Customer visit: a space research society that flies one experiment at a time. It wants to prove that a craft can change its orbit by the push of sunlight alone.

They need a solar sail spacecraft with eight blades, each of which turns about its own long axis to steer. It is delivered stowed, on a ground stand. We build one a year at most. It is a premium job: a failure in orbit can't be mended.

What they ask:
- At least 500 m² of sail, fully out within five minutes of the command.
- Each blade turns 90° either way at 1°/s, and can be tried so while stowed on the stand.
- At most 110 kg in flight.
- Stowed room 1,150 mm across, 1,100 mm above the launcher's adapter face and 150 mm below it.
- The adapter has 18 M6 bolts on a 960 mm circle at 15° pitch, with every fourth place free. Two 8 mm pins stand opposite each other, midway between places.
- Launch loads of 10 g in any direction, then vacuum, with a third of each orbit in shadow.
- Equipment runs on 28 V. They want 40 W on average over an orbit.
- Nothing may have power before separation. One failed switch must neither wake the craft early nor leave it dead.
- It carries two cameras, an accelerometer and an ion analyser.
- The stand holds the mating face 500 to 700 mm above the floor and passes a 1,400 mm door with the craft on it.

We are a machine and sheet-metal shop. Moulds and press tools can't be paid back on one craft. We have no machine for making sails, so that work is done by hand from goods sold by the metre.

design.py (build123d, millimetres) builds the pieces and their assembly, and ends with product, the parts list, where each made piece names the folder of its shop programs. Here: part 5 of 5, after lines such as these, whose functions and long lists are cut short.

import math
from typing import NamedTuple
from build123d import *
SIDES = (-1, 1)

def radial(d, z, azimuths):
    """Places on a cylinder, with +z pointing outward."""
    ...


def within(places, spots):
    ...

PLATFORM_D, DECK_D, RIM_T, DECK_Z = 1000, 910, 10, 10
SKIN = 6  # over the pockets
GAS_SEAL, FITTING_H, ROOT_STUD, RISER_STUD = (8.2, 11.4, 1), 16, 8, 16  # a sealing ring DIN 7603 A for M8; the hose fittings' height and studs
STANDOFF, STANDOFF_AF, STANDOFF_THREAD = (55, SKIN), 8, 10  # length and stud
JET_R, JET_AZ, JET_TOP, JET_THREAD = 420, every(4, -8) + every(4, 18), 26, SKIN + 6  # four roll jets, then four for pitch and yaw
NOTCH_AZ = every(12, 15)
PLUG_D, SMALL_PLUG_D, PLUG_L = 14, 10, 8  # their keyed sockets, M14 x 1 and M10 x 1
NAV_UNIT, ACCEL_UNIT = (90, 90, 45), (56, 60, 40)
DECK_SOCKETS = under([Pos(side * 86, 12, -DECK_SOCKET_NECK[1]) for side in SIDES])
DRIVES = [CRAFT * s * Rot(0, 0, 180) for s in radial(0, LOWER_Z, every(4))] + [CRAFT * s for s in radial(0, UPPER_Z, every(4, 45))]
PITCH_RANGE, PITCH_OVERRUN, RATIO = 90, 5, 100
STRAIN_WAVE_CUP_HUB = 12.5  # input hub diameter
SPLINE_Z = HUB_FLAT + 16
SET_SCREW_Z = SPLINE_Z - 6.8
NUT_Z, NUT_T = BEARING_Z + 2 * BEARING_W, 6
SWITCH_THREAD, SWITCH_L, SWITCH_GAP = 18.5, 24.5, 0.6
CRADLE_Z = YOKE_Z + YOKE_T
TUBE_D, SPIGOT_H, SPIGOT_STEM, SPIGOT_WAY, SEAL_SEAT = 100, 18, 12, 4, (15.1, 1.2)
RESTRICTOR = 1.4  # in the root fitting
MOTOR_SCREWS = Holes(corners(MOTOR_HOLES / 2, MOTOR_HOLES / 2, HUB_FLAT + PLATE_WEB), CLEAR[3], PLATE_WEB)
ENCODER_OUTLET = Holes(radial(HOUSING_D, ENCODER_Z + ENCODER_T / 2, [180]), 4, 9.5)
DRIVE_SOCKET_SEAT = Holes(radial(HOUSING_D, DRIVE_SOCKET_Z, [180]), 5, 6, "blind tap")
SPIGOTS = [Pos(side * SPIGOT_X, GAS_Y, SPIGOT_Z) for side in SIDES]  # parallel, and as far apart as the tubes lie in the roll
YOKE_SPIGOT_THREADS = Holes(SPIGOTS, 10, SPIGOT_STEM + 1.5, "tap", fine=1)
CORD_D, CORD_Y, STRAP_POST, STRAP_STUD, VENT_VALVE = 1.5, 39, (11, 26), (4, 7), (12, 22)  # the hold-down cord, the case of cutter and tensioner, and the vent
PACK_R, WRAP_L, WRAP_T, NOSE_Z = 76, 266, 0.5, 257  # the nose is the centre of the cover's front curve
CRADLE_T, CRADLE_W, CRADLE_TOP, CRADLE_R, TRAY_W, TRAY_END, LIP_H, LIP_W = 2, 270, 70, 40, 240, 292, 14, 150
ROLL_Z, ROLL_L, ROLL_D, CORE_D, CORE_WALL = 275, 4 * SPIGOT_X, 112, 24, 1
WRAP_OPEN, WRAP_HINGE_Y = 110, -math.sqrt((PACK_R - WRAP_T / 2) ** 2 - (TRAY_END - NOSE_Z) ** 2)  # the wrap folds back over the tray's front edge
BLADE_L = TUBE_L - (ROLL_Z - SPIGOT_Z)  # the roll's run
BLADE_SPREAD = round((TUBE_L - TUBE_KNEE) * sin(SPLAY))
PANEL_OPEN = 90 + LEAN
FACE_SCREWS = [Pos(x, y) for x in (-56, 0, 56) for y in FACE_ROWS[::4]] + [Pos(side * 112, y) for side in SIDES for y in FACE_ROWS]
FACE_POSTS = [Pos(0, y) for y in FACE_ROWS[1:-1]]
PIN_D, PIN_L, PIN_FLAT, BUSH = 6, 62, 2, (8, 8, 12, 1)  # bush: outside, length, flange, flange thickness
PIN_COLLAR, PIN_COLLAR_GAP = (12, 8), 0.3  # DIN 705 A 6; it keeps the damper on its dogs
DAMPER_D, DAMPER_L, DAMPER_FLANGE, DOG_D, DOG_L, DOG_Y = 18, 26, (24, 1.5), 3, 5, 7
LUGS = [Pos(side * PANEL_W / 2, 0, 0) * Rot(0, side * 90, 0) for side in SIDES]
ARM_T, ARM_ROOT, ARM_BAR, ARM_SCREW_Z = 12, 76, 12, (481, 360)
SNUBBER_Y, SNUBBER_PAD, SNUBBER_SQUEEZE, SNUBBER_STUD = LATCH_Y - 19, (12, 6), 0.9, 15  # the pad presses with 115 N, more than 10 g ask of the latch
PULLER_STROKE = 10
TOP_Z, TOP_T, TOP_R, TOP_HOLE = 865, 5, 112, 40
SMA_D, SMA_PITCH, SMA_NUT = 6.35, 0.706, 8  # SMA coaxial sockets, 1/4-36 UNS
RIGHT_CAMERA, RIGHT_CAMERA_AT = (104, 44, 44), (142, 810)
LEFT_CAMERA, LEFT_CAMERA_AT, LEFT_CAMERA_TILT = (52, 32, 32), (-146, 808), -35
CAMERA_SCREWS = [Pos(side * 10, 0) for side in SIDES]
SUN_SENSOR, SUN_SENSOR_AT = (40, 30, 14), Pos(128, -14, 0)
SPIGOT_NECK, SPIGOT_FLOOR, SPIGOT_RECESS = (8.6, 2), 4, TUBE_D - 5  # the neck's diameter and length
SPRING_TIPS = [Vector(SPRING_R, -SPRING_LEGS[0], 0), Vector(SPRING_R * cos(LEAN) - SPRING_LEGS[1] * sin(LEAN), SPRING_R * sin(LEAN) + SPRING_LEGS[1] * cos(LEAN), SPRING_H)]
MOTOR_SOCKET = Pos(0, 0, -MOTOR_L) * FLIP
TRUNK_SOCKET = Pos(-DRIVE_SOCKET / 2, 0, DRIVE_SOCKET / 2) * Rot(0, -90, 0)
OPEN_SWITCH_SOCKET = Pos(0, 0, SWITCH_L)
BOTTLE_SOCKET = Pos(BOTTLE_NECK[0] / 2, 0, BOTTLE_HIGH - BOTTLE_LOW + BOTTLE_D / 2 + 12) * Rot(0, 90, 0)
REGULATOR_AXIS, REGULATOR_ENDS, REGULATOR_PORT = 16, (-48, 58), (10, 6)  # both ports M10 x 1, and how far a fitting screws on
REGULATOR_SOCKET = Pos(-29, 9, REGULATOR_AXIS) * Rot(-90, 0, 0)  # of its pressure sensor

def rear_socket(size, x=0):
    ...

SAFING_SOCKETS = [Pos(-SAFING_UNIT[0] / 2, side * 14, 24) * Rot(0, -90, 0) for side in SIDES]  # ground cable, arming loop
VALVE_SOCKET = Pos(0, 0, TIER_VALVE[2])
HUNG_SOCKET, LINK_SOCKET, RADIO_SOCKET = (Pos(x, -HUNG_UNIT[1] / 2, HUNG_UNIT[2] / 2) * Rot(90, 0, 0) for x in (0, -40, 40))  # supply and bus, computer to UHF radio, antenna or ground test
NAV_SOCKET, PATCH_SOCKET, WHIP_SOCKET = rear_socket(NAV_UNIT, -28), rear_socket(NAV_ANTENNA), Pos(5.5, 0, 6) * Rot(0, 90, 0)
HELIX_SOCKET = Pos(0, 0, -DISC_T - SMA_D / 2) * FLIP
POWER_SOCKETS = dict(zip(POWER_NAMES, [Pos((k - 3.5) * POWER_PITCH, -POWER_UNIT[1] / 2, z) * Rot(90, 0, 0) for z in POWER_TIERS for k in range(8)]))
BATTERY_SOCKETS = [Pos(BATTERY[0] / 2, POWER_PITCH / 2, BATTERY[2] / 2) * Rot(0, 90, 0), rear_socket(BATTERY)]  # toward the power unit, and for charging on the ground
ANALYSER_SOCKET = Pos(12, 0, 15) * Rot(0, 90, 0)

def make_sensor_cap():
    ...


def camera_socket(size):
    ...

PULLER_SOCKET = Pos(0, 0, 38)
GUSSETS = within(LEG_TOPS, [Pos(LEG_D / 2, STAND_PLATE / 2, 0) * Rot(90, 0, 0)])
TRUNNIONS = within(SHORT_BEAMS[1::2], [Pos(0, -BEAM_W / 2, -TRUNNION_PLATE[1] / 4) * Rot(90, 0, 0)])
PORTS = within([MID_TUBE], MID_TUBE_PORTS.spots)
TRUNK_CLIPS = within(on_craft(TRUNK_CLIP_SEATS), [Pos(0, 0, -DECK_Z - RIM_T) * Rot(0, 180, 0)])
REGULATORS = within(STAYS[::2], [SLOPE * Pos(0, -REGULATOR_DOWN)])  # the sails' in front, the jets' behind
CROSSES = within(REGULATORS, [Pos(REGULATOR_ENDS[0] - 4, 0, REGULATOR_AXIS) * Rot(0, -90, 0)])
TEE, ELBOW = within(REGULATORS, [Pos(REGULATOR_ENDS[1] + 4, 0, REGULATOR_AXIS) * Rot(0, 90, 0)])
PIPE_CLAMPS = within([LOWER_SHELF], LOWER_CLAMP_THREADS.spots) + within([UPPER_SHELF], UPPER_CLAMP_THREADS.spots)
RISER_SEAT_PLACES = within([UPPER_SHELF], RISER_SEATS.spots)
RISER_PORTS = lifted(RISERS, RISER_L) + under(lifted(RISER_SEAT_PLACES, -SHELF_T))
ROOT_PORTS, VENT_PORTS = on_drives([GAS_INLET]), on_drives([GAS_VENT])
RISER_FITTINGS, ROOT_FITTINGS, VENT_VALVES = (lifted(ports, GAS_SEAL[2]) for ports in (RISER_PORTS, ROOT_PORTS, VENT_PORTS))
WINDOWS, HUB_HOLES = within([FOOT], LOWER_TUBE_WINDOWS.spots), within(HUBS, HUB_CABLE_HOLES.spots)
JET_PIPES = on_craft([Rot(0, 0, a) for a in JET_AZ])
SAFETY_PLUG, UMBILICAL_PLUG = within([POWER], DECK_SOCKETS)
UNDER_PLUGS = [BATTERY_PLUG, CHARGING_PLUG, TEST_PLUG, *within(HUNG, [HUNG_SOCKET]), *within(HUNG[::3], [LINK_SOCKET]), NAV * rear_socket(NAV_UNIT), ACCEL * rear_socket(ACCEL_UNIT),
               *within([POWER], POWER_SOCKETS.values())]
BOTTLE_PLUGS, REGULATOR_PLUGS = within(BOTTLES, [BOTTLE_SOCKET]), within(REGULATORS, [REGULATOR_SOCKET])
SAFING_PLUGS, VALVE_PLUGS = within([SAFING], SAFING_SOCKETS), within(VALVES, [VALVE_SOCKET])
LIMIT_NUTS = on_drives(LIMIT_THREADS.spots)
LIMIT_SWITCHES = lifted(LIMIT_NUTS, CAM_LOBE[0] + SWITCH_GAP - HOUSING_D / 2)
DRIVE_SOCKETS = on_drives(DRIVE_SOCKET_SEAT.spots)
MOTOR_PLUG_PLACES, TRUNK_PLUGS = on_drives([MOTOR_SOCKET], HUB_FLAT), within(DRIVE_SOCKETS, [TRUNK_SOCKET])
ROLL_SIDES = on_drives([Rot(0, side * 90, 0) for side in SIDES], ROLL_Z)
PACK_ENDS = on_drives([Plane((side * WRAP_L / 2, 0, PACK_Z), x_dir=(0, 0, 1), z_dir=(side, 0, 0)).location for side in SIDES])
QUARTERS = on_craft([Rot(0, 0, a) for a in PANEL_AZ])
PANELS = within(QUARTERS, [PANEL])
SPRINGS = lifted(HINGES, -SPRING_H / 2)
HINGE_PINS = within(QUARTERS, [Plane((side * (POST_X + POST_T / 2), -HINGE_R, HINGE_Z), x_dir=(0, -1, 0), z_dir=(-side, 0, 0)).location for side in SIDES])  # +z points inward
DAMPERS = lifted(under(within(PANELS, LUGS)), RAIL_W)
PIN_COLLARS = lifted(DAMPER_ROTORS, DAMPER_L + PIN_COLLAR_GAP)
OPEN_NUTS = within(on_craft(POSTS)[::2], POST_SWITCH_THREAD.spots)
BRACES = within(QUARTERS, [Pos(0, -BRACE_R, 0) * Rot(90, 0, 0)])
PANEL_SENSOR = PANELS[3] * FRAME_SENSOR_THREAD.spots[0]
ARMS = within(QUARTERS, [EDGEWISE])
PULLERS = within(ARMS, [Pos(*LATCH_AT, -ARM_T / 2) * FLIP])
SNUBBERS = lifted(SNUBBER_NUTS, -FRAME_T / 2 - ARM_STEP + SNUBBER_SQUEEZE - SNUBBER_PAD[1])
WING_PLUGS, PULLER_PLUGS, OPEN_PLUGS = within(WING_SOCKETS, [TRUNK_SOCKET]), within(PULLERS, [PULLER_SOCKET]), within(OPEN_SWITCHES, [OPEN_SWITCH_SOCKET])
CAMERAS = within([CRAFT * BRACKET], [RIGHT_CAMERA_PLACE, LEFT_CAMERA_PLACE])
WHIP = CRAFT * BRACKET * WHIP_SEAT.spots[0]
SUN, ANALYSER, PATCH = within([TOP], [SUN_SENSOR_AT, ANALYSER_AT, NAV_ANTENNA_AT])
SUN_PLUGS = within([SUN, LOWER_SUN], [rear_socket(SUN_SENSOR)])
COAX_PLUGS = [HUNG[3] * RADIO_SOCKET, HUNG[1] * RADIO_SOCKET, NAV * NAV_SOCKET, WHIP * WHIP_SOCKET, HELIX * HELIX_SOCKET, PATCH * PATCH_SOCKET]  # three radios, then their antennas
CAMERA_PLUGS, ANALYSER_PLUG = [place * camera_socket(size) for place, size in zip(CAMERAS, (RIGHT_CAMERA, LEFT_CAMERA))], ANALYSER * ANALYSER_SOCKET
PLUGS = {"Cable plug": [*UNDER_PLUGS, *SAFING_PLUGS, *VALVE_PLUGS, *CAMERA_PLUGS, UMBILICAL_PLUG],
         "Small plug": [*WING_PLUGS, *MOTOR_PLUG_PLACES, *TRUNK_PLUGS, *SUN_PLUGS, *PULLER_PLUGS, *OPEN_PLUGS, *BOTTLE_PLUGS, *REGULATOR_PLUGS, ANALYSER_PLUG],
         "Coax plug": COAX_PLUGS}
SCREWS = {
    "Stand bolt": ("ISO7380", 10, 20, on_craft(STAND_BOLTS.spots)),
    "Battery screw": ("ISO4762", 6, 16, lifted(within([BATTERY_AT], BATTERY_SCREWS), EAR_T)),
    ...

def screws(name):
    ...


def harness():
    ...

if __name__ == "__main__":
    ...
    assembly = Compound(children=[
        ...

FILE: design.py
        ANALYSER * Pos(0, 0, 36) * make_sensor_cap(),  # Analyser cap-1
        *screws("Stand bolt"),  # Stand bolt
        *screws("Battery screw"),  # Battery screw
        *screws("Hung unit screw"),  # Hung unit screw
        *screws("Foot screw"),  # Foot screw
        *screws("Seam screw"),  # Seam screw
        *screws("Column screw"),  # Column screw
        *screws("Hatch screw"),  # Hatch screw
        *screws("Board screw"),  # Board screw
        *screws("Box screw"),  # Box screw
        *screws("Ear screw"),  # Ear screw
        *screws("Sensor screw"),  # Sensor screw
        *screws("Bay screw"),  # Bay screw
        *screws("Hub screw"),  # Hub screw
        *screws("Flange screw"),  # Flange screw
        *screws("Stay toe screw"),  # Stay toe screw
        *screws("Stay sole screw"),  # Stay sole screw
        *screws("Stay lug screw"),  # Stay lug screw
        *screws("Stay head screw"),  # Stay head screw
        *screws("Clip screw"),  # Clip screw
        *screws("Regulator screw"),  # Regulator screw
        *screws("Motor screw"),  # Motor screw
        *screws("Set screw"),  # Set screw
        *screws("Spline screw"),  # Spline screw
        *screws("Cup screw"),  # Cup screw
        *screws("Plate screw"),  # Plate screw
        *screws("Cap screw"),  # Cap screw
        *screws("Drive screw"),  # Drive screw
        *screws("End screw"),  # End screw
        *screws("Cradle screw"),  # Cradle screw
        *screws("Cheek screw"),  # Cheek screw
        *screws("Panel stop screw"),  # Panel stop screw
        *screws("Pin screw"),  # Pin screw
        *screws("Pin collar screw"),  # Pin collar screw
        *screws("Post screw"),  # Post screw
        *screws("Brace screw"),  # Brace screw
        *screws("Face screw"),  # Face screw
        *screws("Eye screw"),  # Eye screw
        *screws("Arm screw"),  # Arm screw
        *screws("Radome screw"),  # Radome screw
        *screws("Disc screw"),  # Disc screw
        *screws("Cone screw"),  # Cone screw
        *screws("Bracket screw"),  # Bracket screw
        *screws("Camera screw"),  # Camera screw
    ])

    def copy(name, k=0):
        return f"{name}-{k + 1}"

    def some(name, count, k=0):
        """The k-th set of so many copies."""
        return [copy(name, k * count + i) for i in range(count)]

    def point(place, x=0, y=0, z=0):
        return [round(v, 3) for v in (place * Pos(x, y, z)).position]

    def way(place, x=0, y=0, z=1):
        return [round(v, 6) for v in ((place * Pos(x, y, z)).position - place.position).normalized()]

    def made(folder, material, finish, **more):
        return {"folder": folder, "material": material, "finish": finish, **more}

    def bought(name, grams, finish, material="aluminium", **more):
        return {"bought": name, "grams": grams, "finish": finish, "material": material, **more}

    def thread(male, d, pitch, top, bottom, x=0, y=0):
        return {"male": male, "d": d, "pitch": pitch, "from": [x, y, top], "to": [x, y, bottom]}

    def sockets(*places, d=PLUG_D, pitch=1, length=PLUG_L):
        return [{"male": True, "d": d, "pitch": pitch, "from": point(place, z=length), "to": point(place)} for place in places]

    def small(*places):
        return sockets(*places, d=SMALL_PLUG_D)

    def coaxial(*places):
        return sockets(*places, d=SMA_D, pitch=SMA_PITCH)

    def put(names, source=(0, 0, 1), travel=60):
        return {"put": [names] if isinstance(names, str) else names, "from": list(source), "travel": travel}

    def put_each(name, places, first=0, travel=40, z=1):
        """Copies that each come in along their own axis."""
        return [put(copy(name, first + i), way(place, z=z), travel) for i, place in enumerate(places)]

    def screw_in(name, count=None, k=0):
        """The k-th set of screws, in one step if they are parallel."""
        _, _, length, places = SCREWS[name]
        count = count or len(places)
        places = places[k * count:(k + 1) * count]
        if all(math.dist(way(p), way(places[0])) < 1e-4 for p in places):
            return [put(some(name, count, k), way(places[0]), length + 8)]
        return put_each(name, places, k * count, length + 8)

    def plug_in(*places, travel=10):
        """The plugs that go onto these sockets."""
        return [put(copy(name, k), way(place), travel) for name, seats in PLUGS.items() for k, place in enumerate(seats) if place in places]

    def group(name, steps, source, travel):
        return [{"group": name, "steps": steps}, put("@" + name, source, travel)]

    ALU, SOFT_ALU, STEEL, STAINLESS = "aluminium 6061-T6", "aluminium 5052-H32", "mild steel S235", "stainless steel 303"
    YELLOW, WHITE, OCHRE, GOLD, BRONZE = "#e6d35c paint", "#f1ecdc paint", "#d8b22c paint", "#dcb425 plastic", "#5e4034 paint"
    REDUCER, MOTOR = "strain wave reducer, cup component set 11, 100 to 1, 5 N m", "NEMA stepper motor 14, 35 x 34, D shaft 5, 0.18 N m, 0.5 A, 11 ohm, keyed socket, for vacuum"
    BEARING, ENCODER = "angular contact ball bearing 71904, 20 x 37 x 9, stainless", "absolute hollow-shaft encoder 37 x 16, 17 bit, SSI, 5 V"
    PULLER, DAMPER = "pin puller actuator 28 V 1 A, 220 N, stroke 10", "rotary viscous damper 18 x 26, D bore 6, 1 N m s, 115 degrees, for vacuum"
    SWITCH, SWITCH_THREADS = "inductive proximity switch M5 x 0.5, flush, 1.5 mm on all metals, 10 to 30 V", [thread(True, 5, 0.5, SWITCH_THREAD, 0)]
    JUNCTION = bought("junction block with keyed socket M10 x 1, 10 poles, 2 A, four lead outlets, stud M5", 8, "black paint",
                      threads=[thread(True, 5, 0.8, 0, 1 - DRIVE_SOCKET_SEAT.depth), *small(TRUNK_SOCKET)])
    GAS = ("stainless steel", "stainless steel 316")
    REGULATOR_THREADS = sockets(*[Pos(end - side * 8, 0, REGULATOR_AXIS) * Rot(0, side * 90, 0) for side, end in zip(SIDES, REGULATOR_ENDS)], d=REGULATOR_PORT[0]) + small(REGULATOR_SOCKET)
    BRANCH_THREAD, JET_THREADS, POST_THREAD = [thread(False, REGULATOR_PORT[0], 1, -4, -4 - REGULATOR_PORT[1])], [thread(True, 10, 1, JET_THREAD, 0)], [thread(True, STRAP_STUD[0], 0.7, 0, -STRAP_STUD[1])]
    CAMERA_THREADS = [thread(False, 4, 0.7, 0, 8, s.position.X) for s in CAMERA_SCREWS]
    PIECES = {
        "Platform": made("platform", ALU, "aluminium"),
        "Long beam": made("long_beam", STEEL, YELLOW),
        "Short beam": made("short_beam", STEEL, YELLOW),
        "Stand leg": made("stand_leg", STEEL, YELLOW),
        "Stand shoe": made("stand_shoe", STEEL, YELLOW),
        "Leg plate": made("leg_plate", STEEL, YELLOW),
        "Stand gusset": made("stand_gusset", STEEL, YELLOW),
        "Corner plate": made("corner_plate", STEEL, YELLOW),
        "Stand pad": made("stand_pad", STEEL, "#8a7364 paint"),
        "Long pad": made("long_pad", STEEL, "#8a7364 paint"),
        "Trunnion plate": made("trunnion_plate", STEEL, YELLOW),
        "Trunnion": made("trunnion", STEEL, YELLOW),
        "Foot dowel": {"bought": "ISO2338 6x20"},
        "Lower tube": made("lower_tube", ALU, "aluminium"),
        "Lower hub": made("lower_hub", ALU, "aluminium"),
        "Tier hub": made("tier_hub", ALU, "aluminium"),
        "Mid tube": made("mid_tube", ALU, "aluminium"),
        "Port plug": bought("blanking plug 12 mm, silicone", 1.2, "black rubber", "silicone"),
        "Seam dowel": {"bought": "ISO2338 6x20", "finish": "stainless steel"},
        "Column cap": made("column_cap", ALU, "aluminium"),
        "Lower shelf": made("lower_shelf", ALU, "aluminium"),
        "Upper shelf": made("upper_shelf", ALU, "aluminium"),
        "Stay": made("stay", ALU, WHITE),
        "Bay wall": made("bay_wall", SOFT_ALU, "aluminium"),
        "Notch grommet": bought("open edge grommet for an 18 x 14 slot, silicone", 0.7, "black rubber", "silicone"),
        "Bay cover": made("bay_cover", SOFT_ALU, BRONZE),
        "Clamp ring": made("clamp_ring", ALU, "aluminium"),
        "Board box": made("board_box", ALU, "aluminium"),
        "Box grommet": bought("open edge grommet for a 70 x 20 slot, silicone", 1.1, "black rubber", "silicone"),
        "Box lid": made("box_lid", ALU, "aluminium"),
        "Board hatch": made("board_hatch", ALU, "aluminium"),
        "Board spacer": bought("aluminium round spacer M3 x 6, plain, outside 6", 0.33, "plain aluminium"),
        "Driver board": made("driver_board", "FR4", "green"),
        "Release board": made("release_board", "FR4", "green"),
        "Battery": bought("battery 28 V 16 Ah, nickel metal hydride, with fuse 15 A, thermistor and heater", 8500, "dark grey paint", threads=sockets(*BATTERY_SOCKETS)),
        "Power unit": bought("satellite power conditioning and distribution unit 28 V 10 A: four peak-power trackers 20 to 60 V, charge regulator, four main switches with inhibit inputs, two in series on each of two parallel lines, "
                             "low-voltage cut-off, 14 switched outlets with latching current limiters, RS-485", 1400, "black paint", threads=sockets(*POWER_SOCKETS.values(), *DECK_SOCKETS)),
        "Computer": bought("flight computer 28 V 8 W", 2200, "black paint", threads=sockets(HUNG_SOCKET, LINK_SOCKET, RADIO_SOCKET)),
        "S-band radio": bought("S-band transceiver 2.2 GHz, 28 V 12 W sending, with SMA socket", 2000, "black paint", threads=sockets(HUNG_SOCKET) + coaxial(RADIO_SOCKET)),
        "Gyro unit": bought("three-axis rate gyro 28 V 6 W", 1800, "black paint", threads=sockets(HUNG_SOCKET)),
        "UHF radio": bought("UHF transceiver 400 MHz, 28 V 10 W sending, 2 W listening, with SMA socket", 1900, "black paint", threads=sockets(HUNG_SOCKET, LINK_SOCKET) + coaxial(RADIO_SOCKET)),
        "Navigation receiver": bought("satellite navigation receiver 28 V 3 W, with SMA socket", 550, "black paint", threads=sockets(rear_socket(NAV_UNIT)) + coaxial(NAV_SOCKET)),
        "Accelerometer": bought("three-axis micro-g accelerometer 28 V 1 W", 280, "black paint", threads=sockets(rear_socket(ACCEL_UNIT))),
        "Safing unit": bought("safe and arm switch unit 28 V 10 A, latching, with ground socket", 320, OCHRE, threads=sockets(*SAFING_SOCKETS)),
        "Separation switch": bought("sealed plunger switch M8 x 1, normally closed, 28 V 1 A", 14, "stainless steel", "stainless steel", threads=[thread(True, 8, 1, 0, 1 - RIM_T)]),
        "Safety plug": bought("remove-before-flight shorting plug M14 x 1 with red flag", 10, "#c0281e paint", threads=[thread(False, PLUG_D, 1, 1, PLUG_L)]),
        "Cable plug": bought("keyed circular cable plug with screw ring M14 x 1 and cord grip, 10 A", 8, "aluminium", threads=[thread(False, PLUG_D, 1, 1, PLUG_L)]),
        "Small plug": bought("keyed circular cable plug with screw ring M10 x 1 and cord grip, 10 poles, 2 A", 4, "aluminium", threads=[thread(False, SMALL_PLUG_D, 1, 1, PLUG_L)]),
        "Coax plug": bought("SMA cable plug 50 ohm, crimped", 3, "gold", "brass", threads=[thread(False, SMA_D, SMA_PITCH, 1, PLUG_L)]),
        "Deck grommet": bought("sleeve grommet for a 32 mm hole, silicone", 1.3, "black rubber", "silicone"),
        "Window grommet": bought("sleeve grommet for a 25 mm hole, silicone", 0.9, "black rubber", "silicone"),
        "Hub grommet": bought("sleeve grommet for a 16 mm hole, silicone", 0.5, "black rubber", "silicone"),
        "Bottle cushion": bought("conical seat grommet for a 44 mm hole, silicone", 8, "black rubber", "silicone"),
        "Neck cushion": bought("conical seat grommet for a 76 mm hole, silicone", 14, "black rubber", "silicone"),
        "Pipe clamp": bought("cushioned clamp for a 4 mm pipe, stud M3", 3, "aluminium", threads=[thread(True, 3, 0.5, 0, -6)]),
        "Gas bottle": bought("nitrogen bottle 1 l, 300 bar, titanium, with latch valve 28 V 5 W, one coil to open and one to shut, filled", 1100, "#7a5a40 paint", "titanium", threads=small(BOTTLE_SOCKET)),
        "Tier valve": bought("solenoid gas valve 28 V 5 W with through inlet, four outlets and vent", 140, *GAS, threads=sockets(VALVE_SOCKET)),
        "Gas riser": made("gas_riser", ALU, WHITE),
        "Sail regulator": bought("two-stage gas regulator 300 to 0.1 bar, with filter, relief valve at 0.13 bar and pressure sensor", 260, *GAS, threads=REGULATOR_THREADS),
        "Jet regulator": bought("two-stage gas regulator 300 to 2.5 bar, with filter, relief valve at 3.5 bar and pressure sensor", 260, *GAS, threads=REGULATOR_THREADS),
        "Pipe cross": bought("pipe cross 400 bar, stainless, cone seat M10 x 1 and three unions 4 mm", 28, *GAS, threads=BRANCH_THREAD),
        "Pipe tee": bought("pipe tee, stainless, cone seat M10 x 1, unions 7 and 4 mm", 25, *GAS, threads=BRANCH_THREAD),
        "Pipe elbow": bought("pipe elbow, stainless, cone seat M10 x 1 and one union", 20, *GAS, threads=BRANCH_THREAD),
        "Ring main": made("ring_main", "stainless steel 304", "stainless steel"),
        "Standoff": bought("male-female hexagon standoff M5 x 55 + 6, 8 across flats, aluminium", 8, "plain aluminium",
                           threads=[thread(True, 5, 0.8, 0, -STANDOFF[1]), thread(False, 5, 0.8, STANDOFF[0], STANDOFF[0] - STANDOFF_THREAD)]),
        "Post clip": bought("P-clip 10 mm, stainless band 12 wide, PTFE-coated, M5", 4, "stainless steel", "stainless steel", flexible=True),
        "Harness clip": bought("P-clip 14 mm, stainless band 12 wide, PTFE-coated, M5", 5, "stainless steel", "stainless steel", flexible=True),
        "Jet pipe": made("jet_pipe", "stainless steel 304", "stainless steel"),
        "Gas jet": bought("cold gas thruster valve 28 V 5 W, 0.1 N, side nozzle, with pipe union 5 mm", 70, *GAS, threads=JET_THREADS),
        "Axial jet": bought("cold gas thruster valve 28 V 5 W, 0.1 N, end nozzle, with pipe union 5 mm", 70, *GAS, threads=JET_THREADS),
        "Jet nut": {"bought": "ISO4035 M10x1", "finish": "stainless steel"},
        "Root fitting": bought("hose fitting M8 x 1 with check valve, opens at 0.01 bar, restrictor 1.4 mm, hose 5 mm, stainless", 10, *GAS, threads=[thread(True, 8, 1, 0, -ROOT_STUD)]),
        "Vent valve": bought("latching vent valve M8 x 1, open until pulsed with 28 V 0.1 A, with relief valve at 0.12 bar", 18, *GAS, threads=[thread(True, 8, 1, 0, -ROOT_STUD)]),
        "Riser fitting": bought("hose fitting M8 x 1, plain, hose 5 mm, stainless", 11, *GAS, threads=[thread(True, 8, 1, 0, -RISER_STUD)]),
        "Gas seal": bought("sealing ring DIN7603 A 8 x 11.5 x 1, soft aluminium", 0.14, "plain aluminium"),
        "Service valve": bought("fill and drain valve 300 bar, self-closing, with cap, pipe union 4 mm and stud M6", 14, *GAS, threads=[thread(True, 6, 1, 0, -SKIN)]),
        "Relief vent": bought("open vent without thrust, pipe union 4 mm and stud M6", 11, *GAS, threads=[thread(True, 6, 1, 0, -SKIN)]),
        "Earth stud": bought("earthing stud M5 x 20 with hexagon collar, stainless", 5, *GAS, threads=[thread(True, 5, 0.8, 0, -10)]),
        "Pitch motor": bought(MOTOR, 135, "black paint", "laminated steel", threads=[thread(False, 3, 0.5, 0, -4, s.position.X, s.position.Y) for s in MOTOR_SCREWS.spots]
                              + small(MOTOR_SOCKET)),
        "Motor rotor": bought(MOTOR, 40, "ground steel", "steel"),
        "Motor plate": made("motor_plate", ALU, "aluminium"),
        "Drive housing": made("drive_housing", ALU, "aluminium"),
        "Drive socket": JUNCTION,
        "Circular spline": bought(REDUCER, 25, "grey steel", "cast iron"),
        "Flexspline": bought(REDUCER, 10, "bright steel", "alloy steel", flexible=True),
        "Wave generator": bought(REDUCER, 15, "bright steel", "bearing steel", threads=[
            {"male": False, "d": 2, "pitch": 0.4, "from": point(s), "to": point(s, z=-3.75)} for s in radial(STRAIN_WAVE_CUP_HUB, SPLINE_Z - SET_SCREW_Z, (0, 90))]),
        "Cup clamp": made("cup_clamp", "stainless steel 304", "stainless steel"),
        "Output shaft": made("output_shaft", STAINLESS, "stainless steel"),
        "Bearing inner": bought(BEARING, 14, "ground steel", "stainless steel 440C"),
        "Bearing outer": bought(BEARING, 22, "ground steel", "stainless steel 440C"),
        "Lock nut": bought("bearing lock nut KM4, M20 x 1, self-locking, stainless", 19, "stainless steel", "stainless steel", threads=[thread(False, 20, 1, NUT_T, 0)]),
        "Bearing retainer": made("bearing_retainer", ALU, "aluminium"),
        "Limit cam": made("limit_cam", "stainless steel 430", "stainless steel"),
        "Limit switch": bought(SWITCH, 4, "stainless steel", "stainless steel", threads=SWITCH_THREADS),
        "Switch nut": {"bought": "ISO4035 M5x0.5", "finish": "stainless steel"},
        "Encoder ring": {"bought": "ORING 30x1.5", "material": "silicone"},
        "Encoder body": bought(ENCODER, 12, "black paint"),
        "Encoder rotor": bought(ENCODER, 8, "stainless steel"),
        "Encoder grommet": bought("sleeve grommet for a 4 mm hole, silicone", 0.1, "black rubber", "silicone"),
        "Drive cap": made("drive_cap", ALU, "aluminium"),
        "Pitch stop pin": bought("dowel pin ISO8734 5 x 26, hardened stainless", 4, "ground steel", "stainless steel 420"),
        "Labyrinth ring": made("labyrinth_ring", STAINLESS, "stainless steel"),
        "Shaft key": bought("parallel key DIN6885 A 5 x 5 x 16, steel C45", 2.93, "bright steel", "steel C45"),
        "Root manifold": made("root_manifold", ALU, "aluminium", threads=[{"male": False, "d": 10, "pitch": 1, "from": point(s), "to": point(s, z=-YOKE_SPIGOT_THREADS.depth)} for s in SPIGOTS]),
        "End washer": made("end_washer", "stainless steel 304", "stainless steel"),
        "Spigot seal": {"bought": "ORING 12x1.5", "material": "silicone"},  # a phenyl grade, soft down to -100 C
        "Tube spigot": made("tube_spigot", ALU, "aluminium", threads=[thread(True, 10, 1, -SPIGOT_NECK[1], -SPIGOT_STEM)]),
        "Tube cuff": made("tube_cuff", "PET", "aluminium", flexible=True),
        "Tube band": bought("worm drive hose clip DIN3017 90 to 110 x 9, stainless", 25, "stainless steel", "stainless steel"),
        "Cradle": made("cradle", SOFT_ALU, WHITE),
        "Cradle hoop": made("cradle_hoop", SOFT_ALU, WHITE),
        "Roll cheek": made("roll_cheek", ALU, "aluminium"),
        "Cradle grommet": bought("sleeve grommet for a 6 mm hole, silicone", 0.15, "black rubber", "silicone"),
        "Cord cutter": bought("thermal knife for aramid cord to 2 mm, 28 V 0.2 A, stud M4", 14, "stainless steel", "stainless steel", threads=POST_THREAD),
        "Strap tensioner": bought("spring tensioner for aramid cord 1.5 mm, 120 N, stroke 6, stud M4", 14, "stainless steel", "stainless steel", threads=POST_THREAD),
        "Cover wrap": made("cover_wrap", "fabric", GOLD, flexible=True),
        "Cover back": made("cover_back", "fabric", GOLD, flexible=True),
        "Cover batten": bought("glass-fibre strip 6 x 1.5, 266 long", 4.5, GOLD, "glass-fibre epoxy"),
        "Cover end": made("cover_end", "fabric", "#f3efe2 fabric", flexible=True),
        "Cover flap": made("cover_flap", "fabric", GOLD, flexible=True),
        # Film, tube and tape are bought by the metre; the maker cuts, tapes, folds and winds them by hand to the blade's plan, for which the shop has no process
        "Wound blade": bought("aluminised PET film 5 micron, 37 m2, with 15.7 m of lay-flat PET tube 100 mm across, wall 20 micron, and knee tape that peels at 2.5 kPa", 410, "aluminium", "PET film"),
        "Brake tape": bought("low-profile hook and loop tape 40 mm, self-adhesive, 15.7 m of each, 0.5 thick when shut, peels at 10 N", 110, "white plastic", "nylon fabric"),
        "Roll core": made("roll_core", ALU, "aluminium"),
        "Core end": made("core_end", ALU, "aluminium"),
        "Hinge post": made("hinge_post", ALU, WHITE),
        "Cross brace": made("cross_brace", ALU, WHITE),
        "Hinge pin": made("hinge_pin", "stainless steel 420", "ground steel"),
        "Open switch": bought(f"{SWITCH}, with keyed socket", 7, "stainless steel", "stainless steel", threads=SWITCH_THREADS + small(OPEN_SWITCH_SOCKET)),
        "Damper body": bought(DAMPER, 14, "aluminium"),
        "Damper rotor": bought(DAMPER, 12, "stainless steel", "stainless steel"),
        "Pin collar": bought("shaft collar DIN705 A 6 x 12 x 8, stainless", 5, "stainless steel", "stainless steel", threads=[
            {"male": False, "d": 4, "pitch": 0.7, "from": [PIN_COLLAR[0] / 2, 0, PIN_COLLAR[1] / 2], "to": [PIN_FLAT, 0, PIN_COLLAR[1] / 2]}]),
        "Hinge spring": made("hinge_spring", "stainless spring steel 301", "stainless steel"),
        "Panel frame": made("panel_frame", ALU, OCHRE),
        "Hinge bush": bought("flanged composite bush 6 x 8 x 8, flange 12", 1.79, "tin-plated steel", "mild steel strip with sintered bronze and PTFE lining"),
        "Face spacer": bought("aluminium round spacer M3 x 6, plain, outside 6", 0.33, "plain aluminium"),
        "Panel face": made("panel_face", ALU, "#e8cf7a paint"),
        "Cell insulator": bought("polyimide film 0.125, 216 x 364.5", 14, "#e8cf7a plastic", "polyimide", flexible=True),
        "Wing socket": JUNCTION,
        "Cell string": bought("string of 18 gallium arsenide solar cells 52.5 x 37.5, each 2.3 V 0.32 A with cover glass and bypass diode, with blocking diode", 50, "#33263f paint", "glass"),
        "Panel bumper": {"bought": "FOOT 10x3", "finish": "white rubber"},
        "Latch eye": made("latch_eye", ALU, "aluminium"),
        "Panel sun sensor": bought("coarse sun sensor, stud M4", 20, "#f0d9b0 paint", threads=[thread(True, 4, 0.7, 0, -6)]),
        "Hold-down arm": made("hold_down_arm", ALU, "aluminium"),
        "Pin puller": bought(PULLER, 55, "stainless steel", "stainless steel", threads=[thread(True, 10, 1, 0, 0.5 - ARM_T), *small(PULLER_SOCKET)]),
        "Puller pin": bought(PULLER, 3, "ground steel", "stainless steel"),
        "Panel snubber": bought("silicone buffer 12 x 6, 70 Shore A, stud M6 x 15", 4, "white rubber", "silicone", threads=[thread(True, 6, 1, 0, -SNUBBER_STUD)]),
        "Snubber nut": {"bought": "ISO4035 M6", "finish": "stainless steel"},
        "Deck strut": made("deck_strut", ALU, "aluminium"),
        "Top deck": made("top_deck", ALU, OCHRE),
        "Radome": made("radome", "PA12", "#a89c94 paint"),
        "Navigation antenna": bought("navigation patch antenna 1.6 GHz with SMA socket", 30, "white plastic", threads=coaxial(PATCH_SOCKET)),
        "Disc spacer": bought("aluminium round spacer M4 x 20, plain, outside 8", 1.93, "plain aluminium"),
        "Antenna disc": made("antenna_disc", ALU, "aluminium"),
        "Helix radiator": bought("conical helix antenna element 2.2 GHz with SMA bulkhead socket", 35, "copper", "copper on PTFE",
                                 threads=[thread(True, SMA_D, SMA_PITCH, 0, HELIX_SOCKET.position.Z - PLUG_L)]),
        "Helix nut": bought("SMA panel nut 1/4-36 UNS", 0.6, "gold", "brass", threads=[thread(False, SMA_D, SMA_PITCH, 0, SMA_D / 2)]),
        "Feed grommet": bought("sleeve grommet for a 16 mm hole, silicone", 0.5, "black rubber", "silicone"),
        "Antenna cone": made("antenna_cone", "PA12", "#f3efe2 plastic"),
        "Right bracket": made("right_bracket", ALU, OCHRE),
        "Left bracket": made("left_bracket", ALU, YELLOW),
        "Survey camera": bought("survey camera 28 V 3 W", 380, "#2b2230 paint", threads=CAMERA_THREADS + sockets(camera_socket(RIGHT_CAMERA))),
        "Deployment camera": bought("wide-angle camera 28 V 2 W", 110, OCHRE, threads=CAMERA_THREADS + sockets(camera_socket(LEFT_CAMERA))),
        "Whip antenna": bought("stub antenna 400 MHz with SMA socket, insulated from its stud M3", 10, "#f3efe2 plastic", threads=[thread(True, 3, 0.5, 0, -6), *coaxial(WHIP_SOCKET)]),
        "Sun sensor": bought("fine sun sensor 28 V 0.5 W", 60, WHITE, threads=small(rear_socket(SUN_SENSOR))),
        "Plasma analyser": bought("plasma ion analyser head 28 V 1 W", 70, "gold", threads=[thread(True, 5, 0.8, 0, -TOP_T), *small(ANALYSER_SOCKET)]),
        "Analyser cap": bought("push-on protective cap 18 mm", 2, "#c0281e plastic", "silicone"),
        **{name: {"bought": f"{standard} M{d}x{length}", "finish": "stainless steel"} for name, (standard, d, length, _) in SCREWS.items()},
    }
    for name in ("Cup screw", "Spline screw"):  # class 12.9, as the reducer asks
        PIECES[name]["finish"] = "blackened steel"

    BODIES, JOINTS, JOINS, COUPLES, STOPS, MOTORS, LIMBS, SPRING_LIST = {"body": ["Platform-1"]}, [], [], [], [], [], [], []
    VENT_SEAL, SPACERS = len(ROOT_PORTS + RISER_PORTS + RISER_SEAT_PLACES), len(FACE_SCREWS + FACE_POSTS)

    for k, drive in enumerate(DRIVES):
        n, axis = k + 1, {"at": point(drive, z=NUT_Z), "axis": way(drive)}
        BODIES[f"rotor {n}"] = [copy("Motor rotor", k), copy("Wave generator", k), *some("Set screw", 2, k)]
        BODIES[f"root {n}"] = [c for name, count in (
            ("Output shaft", 1), ("Flexspline", 1), ("Cup clamp", 1), ("Cup screw", 6), ("Bearing inner", 2), ("Lock nut", 1), ("Limit cam", 1), ("Encoder rotor", 1),
            ("Labyrinth ring", 1), ("Shaft key", 1), ("Root manifold", 1), ("Root fitting", 1), ("End washer", 1), ("End screw", 1), ("Spigot seal", 2), ("Tube spigot", 2),
            ("Tube cuff", 2), ("Tube band", 2), ("Gas seal", 1), ("Vent valve", 1), ("Cord cutter", 1), ("Strap tensioner", 2), ("Cradle", 1), ("Cradle hoop", 1), ("Cradle grommet", 1),
            ("Cradle screw", 4), ("Roll cheek", 2), ("Cheek screw", 4), ("Cover wrap", 1), ("Cover back", 1), ("Cover batten", 1), ("Cover end", 2), ("Cover flap", 4))
            for c in some(name, count, k)] + [copy("Gas seal", VENT_SEAL + k)]
        BODIES[f"roll {n}"] = [copy("Roll core", k), *some("Core end", 2, k)]
        JOINTS += [{"name": f"pitch {n}", "type": "hinge", "on": "body", "moves": f"root {n}", **axis, "range": [-PITCH_RANGE, PITCH_RANGE]},
                   {"name": f"pitch {n} rotor", "type": "hinge", "on": "body", "moves": f"rotor {n}", **axis},
                   # The cord holds the roll until it is cut; then the gas drives it out against the brake tapes. Their 20 N keep 1.3 kPa in the tubes, which then bear 0.26 N m each,
                   # and at that pressure the restrictor feeds 0.14 m/s: the run takes two minutes. Past the cheeks its tubes carry it, and it turns and grows thinner as it goes
                   {"name": f"unroll {n}", "type": "slide", "on": f"root {n}", "moves": f"roll {n}", "at": point(drive, z=ROLL_Z), "axis": way(drive),
                    "range": [0, BLADE_L], "after": {f"cover {n}": WRAP_OPEN}, "comes_out": True, "holds_by": "load"}]
        STOPS.append({"joint": f"unroll {n}", "at": 0, "between": [copy("Core end", 2 * k), copy("Roll cheek", 2 * k)]})
        # Only at the end of the run, when nothing is left on the core, do the knees open and draw the pleats out between the tubes.
        for i, other in ((2 * k, 2 * k + 1), (2 * k + 1, 2 * k)):
            BODIES[f"edge {i + 1}"] = [copy("Wound blade", i), copy("Brake tape", i)]
            JOINTS.append({"name": f"spread {i + 1}", "type": "slide", "on": f"roll {n}", "moves": f"edge {i + 1}", "at": point(ROLL_SIDES[i]), "axis": way(ROLL_SIDES[i]),
                           "range": [0, BLADE_SPREAD], "after": {f"cover {n}": WRAP_OPEN, f"unroll {n}": BLADE_L}, "comes_out": True, "holds_by": "load"})
            STOPS.append({"joint": f"spread {i + 1}", "at": 0, "between": [copy("Wound blade", i), copy("Wound blade", other)]})
            JOINS += [[copy("Core end", i), copy("Roll core", k), "glue"], [copy("Tube cuff", i), copy("Tube spigot", i), "glue"], [copy("Tube band", i), copy("Tube cuff", i), "clamp"],
                      [copy("Brake tape", i), copy("Wound blade", i), "glue"]]
        COUPLES.append({"follows": f"pitch {n} rotor", "drive": f"pitch {n}", "ratio": -RATIO, "between": [copy("Wave generator", k), copy("Flexspline", k)], "unit": True})
        # half the holding torque, 0.09 N m, x 100 x 0.7 gives 6.3 N m
        MOTORS.append({"joint": f"pitch {n}", "by": [copy("Pitch motor", k), copy("Motor rotor", k)], "rated": 3, "peak": 6, "speed": 1, "brake": False})
        LIMBS.append({"name": f"cover {n}", "of": copy("Cover wrap", k), "box": [[-WRAP_L, round(WRAP_HINGE_Y, 2), CRADLE_Z], [WRAP_L, 2 * PACK_R, NOSE_Z + 2 * PACK_R]],
                      "at": point(drive, 0, WRAP_HINGE_Y, TRAY_END), "axis": way(drive, 1, 0, 0), "range": [0, WRAP_OPEN], "with": [copy("Cover batten", k)]})
        JOINS += [[copy("Pitch stop pin", k), copy("Bearing retainer", k), "press"], [copy("Encoder grommet", k), copy("Bearing retainer", k), "press"],
                  [copy("Cradle hoop", k), copy("Cradle", k), "weld"],  # TIG stitches
                  [copy("Cover wrap", k), copy("Cradle", k), "glue"], [copy("Cover back", k), copy("Cradle", k), "glue"], [copy("Cover batten", k), copy("Cover wrap", k), "glue"],
                  [copy("Cradle grommet", k), copy("Cradle", k), "press"], *[[end, copy(name, k), "sew"] for end in some("Cover end", 2, k) for name in ("Cover wrap", "Cover back")],
                  *[[flap, copy("Cover end", 2 * k + i // 2), "sew"] for i, flap in enumerate(some("Cover flap", 4, k))]]
    for k, panel in enumerate(PANELS):
        n, frame = k + 1, copy("Panel frame", k)
        BODIES[f"wing {n}"] = [c for name, count in (
            ("Panel frame", 1), ("Hinge bush", 2), ("Damper body", 2), ("Face spacer", SPACERS), ("Panel face", 1), ("Face screw", len(FACE_SCREWS)), ("Cell insulator", 1), ("Cell string", 2),
            ("Panel bumper", 3), ("Latch eye", 1), ("Eye screw", 2), ("Wing socket", 1), ("Small plug", 1)) for c in some(name, count, k)] + ["Panel sun sensor-1"] * (k == 3)
        BODIES[f"latch pin {n}"] = [copy("Puller pin", k)]
        JOINTS += [{"name": f"release {n}", "type": "slide", "on": "body", "moves": f"latch pin {n}", "at": point(PULLERS[k]), "axis": way(PULLERS[k]), "range": [0, PULLER_STROKE]},
                   {"name": f"panel {n}", "type": "hinge", "on": "body", "moves": f"wing {n}", "at": point(panel), "axis": way(panel, 1, 0, 0), "range": [0, PANEL_OPEN],
                    "after": {f"release {n}": PULLER_STROKE}, "holds_by": [copy("Puller pin", k), copy("Latch eye", k)]}]
        STOPS += [{"joint": f"panel {n}", "at": 0, "between": [frame, copy("Panel snubber", k)]}, {"joint": f"panel {n}", "at": PANEL_OPEN, "between": [frame, copy("Panel stop screw", 2 * k)]}]
        MOTORS.append({"joint": f"release {n}", "by": [copy("Pin puller", k), copy("Puller pin", k)], "rated": 220, "peak": 220, "speed": 100})
        JOINS += [*[[c, frame, "press"] for c in some("Hinge bush", 2, k)], *[[c, frame, "glue"] for c in some("Panel bumper", 3, k)],
                  *[[c, frame, "press"] for c in some("Damper body", 2, k)],  # its dogs are a push fit, and the collar keeps them in
                  *[[c, other, "glue"] for c in some("Face spacer", SPACERS, k)[len(FACE_SCREWS):] for other in (frame, copy("Panel face", k))],
                  [copy("Cell insulator", k), copy("Panel face", k), "glue"], *[[c, copy("Cell insulator", k), "glue"] for c in some("Cell string", 2, k)]]
        for i in (2 * k, 2 * k + 1):
            SPRING_LIST.append({"copy": copy("Hinge spring", i), "from": ["body", point(SPRINGS[i], *SPRING_TIPS[0])], "to": [f"wing {n}", point(SPRINGS[i], *SPRING_TIPS[1])]})
            JOINS.append([copy("Damper rotor", i), copy("Hinge pin", i), "press"])  # a push fit, whose flat carries the torque
    for k in range(4):  # the stand is MAG welded
        long, short, plate, leg, gusset, corner = (copy(name, k) for name in ("Long beam", "Short beam", "Leg plate", "Stand leg", "Stand gusset", "Corner plate"))
        JOINS += [[a, b, "weld"] for a, b in ((long, short), (long, copy("Short beam", (k - 1) % 4)), (plate, long), (leg, plate), (leg, copy("Stand shoe", k)),
                                              (gusset, plate), (gusset, leg), (corner, long), (corner, short), (copy("Stand pad", k), long),
                                              (copy("Long pad", k), short), (copy("Stand pad", 4 + (k - 1) % 4), long))]
    for k in range(2):
        JOINS += [[copy("Trunnion plate", k), copy("Short beam", 2 * k + 1), "weld"], [copy("Trunnion", k), copy("Trunnion plate", k), "weld"],
                  [copy("Foot dowel", k), "Platform-1", "press"], [copy("Seam dowel", k), ("Lower tube-1", "Lower hub-1")[k], "press"], [copy("Port plug", k), "Mid tube-1", "press"]]
    for k in range(8):  # struts TIG welded; the pipes are silver brazed by torch, and gripped by the ferrules of the jets' unions
        JOINS += [[copy("Window grommet", k), "Lower tube-1", "press"], [copy("Hub grommet", k), ("Lower hub-1", "Tier hub-1")[k // 4], "press"], [copy("Post clip", k), "Ring main-1", "clamp"]]
        JOINS += [[copy("Deck strut", k), "Column cap-1", "weld"], [copy("Deck strut", k), "Top deck-1", "weld"],
                  [copy("Jet pipe", k), "Ring main-1", "solder"], [copy("Jet pipe", k), copy(("Gas jet", "Axial jet")[k // 4], k % 4), "crimp"]]
    JOINS += [["Analyser cap-1", "Plasma analyser-1", "press"], ["Feed grommet-1", "Top deck-1", "press"], *[[c, "Platform-1", "press"] for c in some("Deck grommet", 4)],
              *[[c, "Lower shelf-1", "press"] for c in some("Bottle cushion", 4)], *[[c, "Upper shelf-1", "press"] for c in some("Neck cushion", 4)],
              *[[c, "Bay wall-1", "glue"] for c in some("Notch grommet", len(NOTCH_AZ))], *[[c, copy("Board box", k), "glue"] for k in range(3) for c in some("Box grommet", 2, k)]]

    ABOVE, BELOW = (0, 0, 1), (0, 0, -1)

    def stand_steps():
        return [{"put": some("Stand shoe", 4)}, put(some("Stand leg", 4)), put(some("Leg plate", 4)), put(some("Long beam", 4)), put(some("Short beam", 4), travel=100),
                *put_each("Stand gusset", GUSSETS, travel=60), put(some("Corner plate", 4)), put(some("Stand pad", 8) + some("Long pad", 4)),
                *put_each("Trunnion plate", TRUNNIONS), *put_each("Trunnion", TRUNNIONS)]

    def body_steps():
        """Cables are laid on the deck and up the column before the boxes go over them, and plugged into the boards through the open hatches."""
        hung = ["Battery-1", "Power unit-1", "Computer-1", "S-band radio-1", "Gyro unit-1", "UHF radio-1", "Navigation receiver-1", "Accelerometer-1", "Sun sensor-2"]
        platform = [{"put": ["Platform-1"]}, put(hung, BELOW), *screw_in("Battery screw"), *screw_in("Hung unit screw"), *screw_in("Ear screw", 4), *screw_in("Sensor screw", 2, 2),
                    put(some("Gas jet", 4) + some("Axial jet", 4), BELOW), put(some("Jet nut", 8), travel=25), put([*some("Service valve", 3), "Relief vent-1", "Earth stud-1", *some("Separation switch", 4)]),
                    put(some("Deck grommet", 4), travel=15), put("Safety plug-1", travel=10), *plug_in(*UNDER_PLUGS, *COAX_PLUGS[:3], SUN_PLUGS[1], travel=9),
                    put("Standoff-9", BELOW, 10), put(["Post clip-9", *some("Harness clip", len(TRUNK_CLIPS))], BELOW, 20), *screw_in("Clip screw", 8, 1)]
        wall = [{"put": ["Bay wall-1"]}, put(some("Notch grommet", len(NOTCH_AZ)), BELOW, 20)]
        boxes = [step for k in range(3) for step in group(f"box {k + 1}", [{"put": [copy("Board box", k)]}, put(some("Box grommet", 2, k), BELOW, 25)], ABOVE, 60)]
        shelf = [{"put": ["Lower shelf-1"]}, put(some("Bottle cushion", 4), travel=15), *put_each("Pipe clamp", PIPE_CLAMPS[:4], 0, 10)]
        main = [{"put": ["Ring main-1"]}, *[put(copy("Jet pipe", k), way(p, 0, -1, 0), 20) for k, p in enumerate(JET_PIPES)],
                *[{"put": [c], "in_place": "opened"} for c in some("Post clip", 8)]]
        upper = [{"put": ["Upper shelf-1"]}, put(some("Neck cushion", 4), BELOW, 20), *put_each("Pipe clamp", PIPE_CLAMPS[4:], 4, 10), put(some("Gas seal", 4, 4)), put(some("Gas riser", 4)),
                 put(some("Gas seal", 4, 3), BELOW), put(some("Riser fitting", 4, 1), BELOW), put(some("Gas seal", 4, 2)), put(some("Riser fitting", 4))]
        regulators = [*group("sail regulator", [{"put": ["Sail regulator-1"]}, put("Pipe cross-1", way(CROSSES[0]), 10), put("Pipe tee-1", way(TEE), 10)], way(REGULATORS[0]), 40),
                      *group("jet regulator", [{"put": ["Jet regulator-1"]}, put("Pipe cross-2", way(CROSSES[1]), 10), put("Pipe elbow-1", way(ELBOW), 10)], way(REGULATORS[1]), 40)]
        return [*group("platform", platform, ABOVE, 200), *screw_in("Stand bolt"),
                put(some("Foot dowel", 2)), put("Lower tube-1"), *screw_in("Foot screw"),
                *put_each("Window grommet", WINDOWS, travel=12), *boxes, put(some("Box lid", 3)), *screw_in("Box screw"),
                put(some("Board spacer", 12), BELOW, 70), put([*some("Driver board", 2), "Release board-1"], BELOW, 70), *screw_in("Board screw"),
                put(some("Board hatch", 3), BELOW, 20), *screw_in("Hatch screw"),
                put("Safing unit-1"), *screw_in("Ear screw", 2, 2), *plug_in(*SAFING_PLUGS),
                *group("bay wall", wall, ABOVE, 240), put("Bay cover-1", travel=240), put("Clamp ring-1", travel=240), *screw_in("Bay screw"),
                *group("lower shelf", shelf, ABOVE, 140), put(some("Stay", 4), travel=140),
                *screw_in("Stay lug screw"), *screw_in("Stay sole screw"), *screw_in("Stay toe screw"), *screw_in("Stay head screw"),
                put(some("Standoff", 8), travel=10), *group("ring main", main, ABOVE, 200), *screw_in("Clip screw", 8),
                *regulators, *screw_in("Regulator screw"), *plug_in(*REGULATOR_PLUGS, travel=8),
                put("Seam dowel-1", travel=15), put("Lower hub-1"), *screw_in("Hub screw"), put("Seam dowel-2", travel=15), *put_each("Hub grommet", HUB_HOLES[:4], 0, 12),
                put(some("Gas bottle", 4), travel=240), *group("upper shelf", upper, ABOVE, 80), put("Mid tube-1", travel=320), *screw_in("Flange screw"), *plug_in(*BOTTLE_PLUGS),
                *put_each("Port plug", PORTS, travel=15), *screw_in("Column screw"), put("Tier hub-1"), *screw_in("Seam screw", 8), *put_each("Hub grommet", HUB_HOLES[4:], 4, 12),
                put(some("Tier valve", 2)), *screw_in("Ear screw", 2, 3), *screw_in("Ear screw", 2, 4), *plug_in(*VALVE_PLUGS),
                *[step for k, arm in enumerate(ARMS) for step in group(f"arm {k + 1}", [
                    {"put": [copy("Panel snubber", k)]}, put(copy("Snubber nut", k), way(SNUBBERS[k], z=-1), 20), put(copy("Hold-down arm", k), way(SNUBBERS[k], z=-1), 20)], way(arm, 1, 0, 0), 60)],
                *screw_in("Arm screw")]

    def drive_steps(k):
        drive = DRIVES[k]
        out, back = way(drive), way(drive, z=-1)

        def from_out(name, travel=60):
            return put(copy(name, k), out, travel)

        motor = [{"put": [copy("Pitch motor", k), copy("Motor rotor", k)]}, from_out("Motor plate"), *screw_in("Motor screw", 4, k), from_out("Wave generator"), *screw_in("Set screw", 2, k),
                 *plug_in(MOTOR_PLUG_PLACES[k])]
        shaft = [{"put": [copy("Output shaft", k)]}, *[put([copy("Bearing inner", i), copy("Bearing outer", i)], out, 70) for i in (2 * k, 2 * k + 1)], from_out("Lock nut")]
        unit = [{"put": [copy("Drive housing", k)]}, *group(f"shaft {k + 1}", shaft, out, 40),
                put(copy("Flexspline", k), back), put(copy("Cup clamp", k), back), *screw_in("Cup screw", 6, k), put(copy("Circular spline", k), back), *screw_in("Spline screw", 6, k),
                from_out("Limit cam"), from_out("Bearing retainer"), put([copy("Encoder body", k), copy("Encoder rotor", k)], out),
                put(copy("Encoder grommet", k), way(drive * ENCODER_OUTLET.spots[0]), 15), put(copy("Drive socket", k), way(DRIVE_SOCKETS[k]), 10), from_out("Encoder ring"), from_out("Drive cap"), *screw_in("Cap screw", 4, k),
                from_out("Pitch stop pin", 30), from_out("Labyrinth ring"), put(copy("Shaft key", k), way(drive, 1, 0, 0), 30), *put_each("Limit switch", LIMIT_SWITCHES[2 * k:2 * k + 2], 2 * k, 20),
                *put_each("Switch nut", LIMIT_NUTS[2 * k:2 * k + 2], 2 * k, 20), *group(f"motor {k + 1}", motor, back, 40), *screw_in("Plate screw", 2, k)]
        cradle = [{"put": [copy("Cradle", k)]}, put(copy("Cradle hoop", k), back, 30), put(some("Roll cheek", 2, k), out, 30), *screw_in("Cheek screw", 4, k),
                  put(some("Strap tensioner", 2, k), out, 20), from_out("Cradle grommet", 12)]
        root = [{"put": [copy("Root manifold", k)]}, *[put(copy(name, k), way(ROOT_PORTS[k]), 30) for name in ("Gas seal", "Root fitting")],
                *[put(c, way(VENT_PORTS[k]), 30) for c in (copy("Gas seal", VENT_SEAL + k), copy("Vent valve", k))], from_out("Cord cutter", 20)]
        ends, sides, spigots = PACK_ENDS[2 * k:2 * k + 2], ROLL_SIDES[2 * k:2 * k + 2], within([drive], SPIGOTS)
        # The tubes are bonded, banded and tried for leaks in the open, with the roll held aside; then it is laid in, corded down and covered.
        tubes = [step for name in ("Spigot seal", "Tube spigot", "Tube cuff", "Tube band") for step in put_each(name, spigots, 2 * k, 24)]
        roll = [{"put": [copy("Roll core", k)]}, *put_each("Core end", sides, 2 * k, 20), *put_each("Wound blade", sides, 2 * k, 140), *put_each("Brake tape", sides, 2 * k, 70)]
        cover = [{"put": [copy("Cover wrap", k)]}, put(copy("Cover batten", k), way(drive, 0, 1, 0), 10), *put_each("Cover end", ends, 2 * k), put(copy("Cover back", k), way(drive, 0, 1, 0), 30),
                 *[put(some("Cover flap", 2, 2 * k + i), way(end), 50) for i, end in enumerate(ends)]]
        return [*group(f"drive {k + 1}", unit, out, 100), *screw_in("Drive screw", 4, k), *plug_in(TRUNK_PLUGS[k]),
                *group(f"manifold {k + 1}", root, out, 40), from_out("End washer", 30), *screw_in("End screw", 1, k),
                *group(f"cradle {k + 1}", cradle, out, 60), *screw_in("Cradle screw", 4, k), *tubes, *group(f"roll {k + 1}", roll, out, 100), *group(f"cover {k + 1}", cover, out, 200)]

    def panel_steps(k):
        """The two posts are tightened with a ground 6 mm bar through both pin seats, and a gauge between them that sets the wing's end play."""
        panel, pair = PANELS[k], slice(2 * k, 2 * k + 2)
        front = way(panel)
        wing = [{"put": [copy("Panel frame", k)]}, *put_each("Hinge bush", within([panel], LUGS), 2 * k, 15), put(copy("Latch eye", k), way(panel, z=-1), 20), *screw_in("Eye screw", 2, k),
                put(copy("Wing socket", k), way(panel, z=-1), 10), put(some("Face spacer", SPACERS, k), front, 20), put(copy("Panel face", k), front, 20),
                *screw_in("Face screw", len(FACE_SCREWS), k), put(copy("Cell insulator", k), front, 20), put(some("Cell string", 2, k), front, 20),
                put(some("Panel bumper", 3, k), way(panel, 0, 1, 0), 20), *[put("Panel sun sensor-1", way(PANEL_SENSOR), 20)] * (k == 3)]
        springs = [step for i in (2 * k, 2 * k + 1) for step in group(
            f"spring {i + 1}", [{"put": [copy("Damper body", i), copy("Damper rotor", i)]}, put(copy("Hinge spring", i), way(DAMPERS[i], z=-1), 35)], way(DAMPERS[i]), DOG_L + 3)]
        switch = [{"put": [copy("Open switch", k)]}, put(copy("Switch nut", len(LIMIT_NUTS) + k), way(OPEN_NUTS[k], z=-1), 20)]
        return [put(some("Hinge post", 2, k), travel=30), *screw_in("Post screw", 4, k), *screw_in("Panel stop screw", 2, k),
                *group(f"wing {k + 1}", wing + springs, way(QUARTERS[k], 0, -1, 0), 150), *put_each("Hinge pin", HINGE_PINS[pair], 2 * k, PIN_L + 3, -1), *screw_in("Pin screw", 2, k),
                *put_each("Pin collar", PIN_COLLARS[pair], 2 * k, 12), *screw_in("Pin collar screw", 2, k),
                *group(f"switch {k + 1}", switch, way(OPEN_NUTS[k]), 20), put(copy("Cross brace", k), way(BRACES[k]), 100), *screw_in("Brace screw", 4, k),
                put([copy("Pin puller", k), copy("Puller pin", k)], way(PULLERS[k]), 20), *plug_in(WING_PLUGS[k], OPEN_PLUGS[k], PULLER_PLUGS[k])]

    def deck_steps():
        front = way(CAMERAS[0])
        helix = [{"put": ["Antenna disc-1"]}, put("Helix radiator-1"), put("Helix nut-1", BELOW, 20)]
        deck = [{"put": ["Column cap-1"]}, put(some("Deck strut", 8), travel=20), put("Top deck-1"), put("Feed grommet-1", travel=15),
                put(["Right bracket-1", "Left bracket-1"], BELOW, 20), *screw_in("Bracket screw"), put(["Survey camera-1", "Deployment camera-1"], front), *screw_in("Camera screw"),
                put("Whip antenna-1", way(WHIP), 20), put(["Navigation antenna-1", "Sun sensor-1", "Plasma analyser-1"]), *screw_in("Sensor screw", 4),
                *plug_in(COAX_PLUGS[5]), put("Analyser cap-1"), put("Radome-1"), *screw_in("Radome screw"), put(some("Disc spacer", 3)), *group("helix", helix, ABOVE, 40), *screw_in("Disc screw"),
                *plug_in(COAX_PLUGS[4], travel=25), put("Antenna cone-1", travel=80), *screw_in("Cone screw")]
        return [*group("top deck", deck, ABOVE, 60), *screw_in("Seam screw", 8, 1), *plug_in(SUN_PLUGS[0], COAX_PLUGS[3], *CAMERA_PLUGS, ANALYSER_PLUG)]

    ORDER = [*stand_steps(), *body_steps(), *deck_steps(), *[s for k in range(8) for s in drive_steps(k)], *[s for k in range(4) for s in panel_steps(k)], *plug_in(UMBILICAL_PLUG)]

    def each(joint, value, numbers):
        return {f"{joint} {n}": value for n in numbers}

    FOUR, EIGHT = range(1, 5), range(1, 9)
    product = {
        "name": "Cosmos 1 solar sail spacecraft",
        "yearly": 1,
        "pieces": PIECES,
        "bodies": BODIES,
        "joins": JOINS,
        "joints": JOINTS,
        "stops": STOPS,
        "couples": COUPLES,
        "drives": MOTORS,
        "tools": [{"on": copy("Roll core", k), "at": point(drive, z=ROLL_Z), "payload_kg": 0} for k, drive in enumerate(DRIVES)],  # the blades' tips carry nothing but light
        "limbs": LIMBS,
        "springs": SPRING_LIST,
        # Rails. Array: eight strings of 18 cells, 0.32 A; 41 V, or 31 V with the four cells by the platform shaded and bypassed. Each panel feeds a tracker of the power unit,
        #   which gives 73 W at the least in full sun and 47 W over an orbit. The craft takes 27 W with its transmitters and cameras off, and 47 W for the minutes of a pass.
        #   Main bus: 28 V, 10 A, held by the power unit, which also charges the battery. Its four main switches stand two in series on each of two parallel lines.
        #   A line closes only when two separation switches on opposite sides of the rim,
        #   wired in series, have both let go for a second; the other two make a second such chain, for the other line. The red safety plug holds both lines open whatever they do, until it is pulled on the launcher.
        #   On the stand only the umbilical works them. Umbilical, charging lead, test cable and the safing unit's ground cable each have a plug outside, and come off before flight.
        #   Outlets: one for each unit, switched and limited in current, on its own cable, with the RS-485 pair; 6 A for the release board.
        #   Armed bus: 28 V, 6 A, from that outlet through the safing unit, which is the stop switch: opened, it cuts drives, pullers, cutters, valves and jets. Each branch has a fuse.
        #   Logic: 5 V, 0.3 A, from a regulator on each board.
        # Each pitch motor: two DRV8871 bridges limited to 0.5 A on its tier's driver board (J1 to J4), by a white four-core lead and a plug. The motors have current only while they move.
        # Each encoder (5 V, SSI) and both limit switches (28 V, open collector): inputs of that board (J5 to J8), by a yellow ten-core cable to the drive's socket.
        # Cord cutters (0.2 A) and vent valves (0.1 A): one MOSFET switch for each tier on the release board, by the tier's bus cable, that yellow cable and a red lead along the hose loop.
        # Pin pullers (1 A, one at a time), tier valves, jets, and the opening and the shutting coil of each bottle (0.2 A): such a switch each; open switches and panel sun sensor: inputs.
        #   Every gate is held low by 2k2, which beats the controller's pull-ups, and JTAG is fused off. Wings, pullers, bottles, regulators, cameras and analyser unplug at the unit.
        # Each radio has a coaxial cable of its own to its antenna. There are no brakes or fans.
        # Gas: two bottles (0.59 kg), sail regulator, tier valves, risers and hose loops to the tubes, which take 0.23 kg; two bottles, jet regulator, ring main and pipes to the jets.
        #   Behind its check valve each blade has a vent, which lets the air out on the way up and shuts as the cord is cut, and a relief valve.
        "cables": harness(),
        "order": ORDER,
        # The wings open first: an open wrap, pitched, would reach a shut one.
        "show": [{"move": each("release", PULLER_STROKE, FOUR), "seconds": 0.3},
                 {"move": each("panel", PANEL_OPEN, FOUR), "seconds": 1.3},
                 {"move": each("cover", WRAP_OPEN, EIGHT), "seconds": 0.6},
                 {"move": each("unroll", 900, EIGHT), "seconds": 1.6},
                 {"move": each("pitch", PITCH_RANGE, EIGHT), "seconds": 1.2},
                 {"move": each("pitch", -PITCH_RANGE, EIGHT), "seconds": 1.8}],
        "spec": {"grams": 100000 + 28000,  # the craft, and an estimate for its stand
                 "volts": 28,
                 "flows": [{"of": "nitrogen", "bar": 0.1, "in": point(ROOT_FITTINGS[0], z=FITTING_H - 1), "out": point(DRIVES[0] * spigot, z=SPIGOT_FLOOR + 2), "bore": RESTRICTOR}
                           for spigot in SPIGOTS]},  # through one blade root; all eight are alike
    }
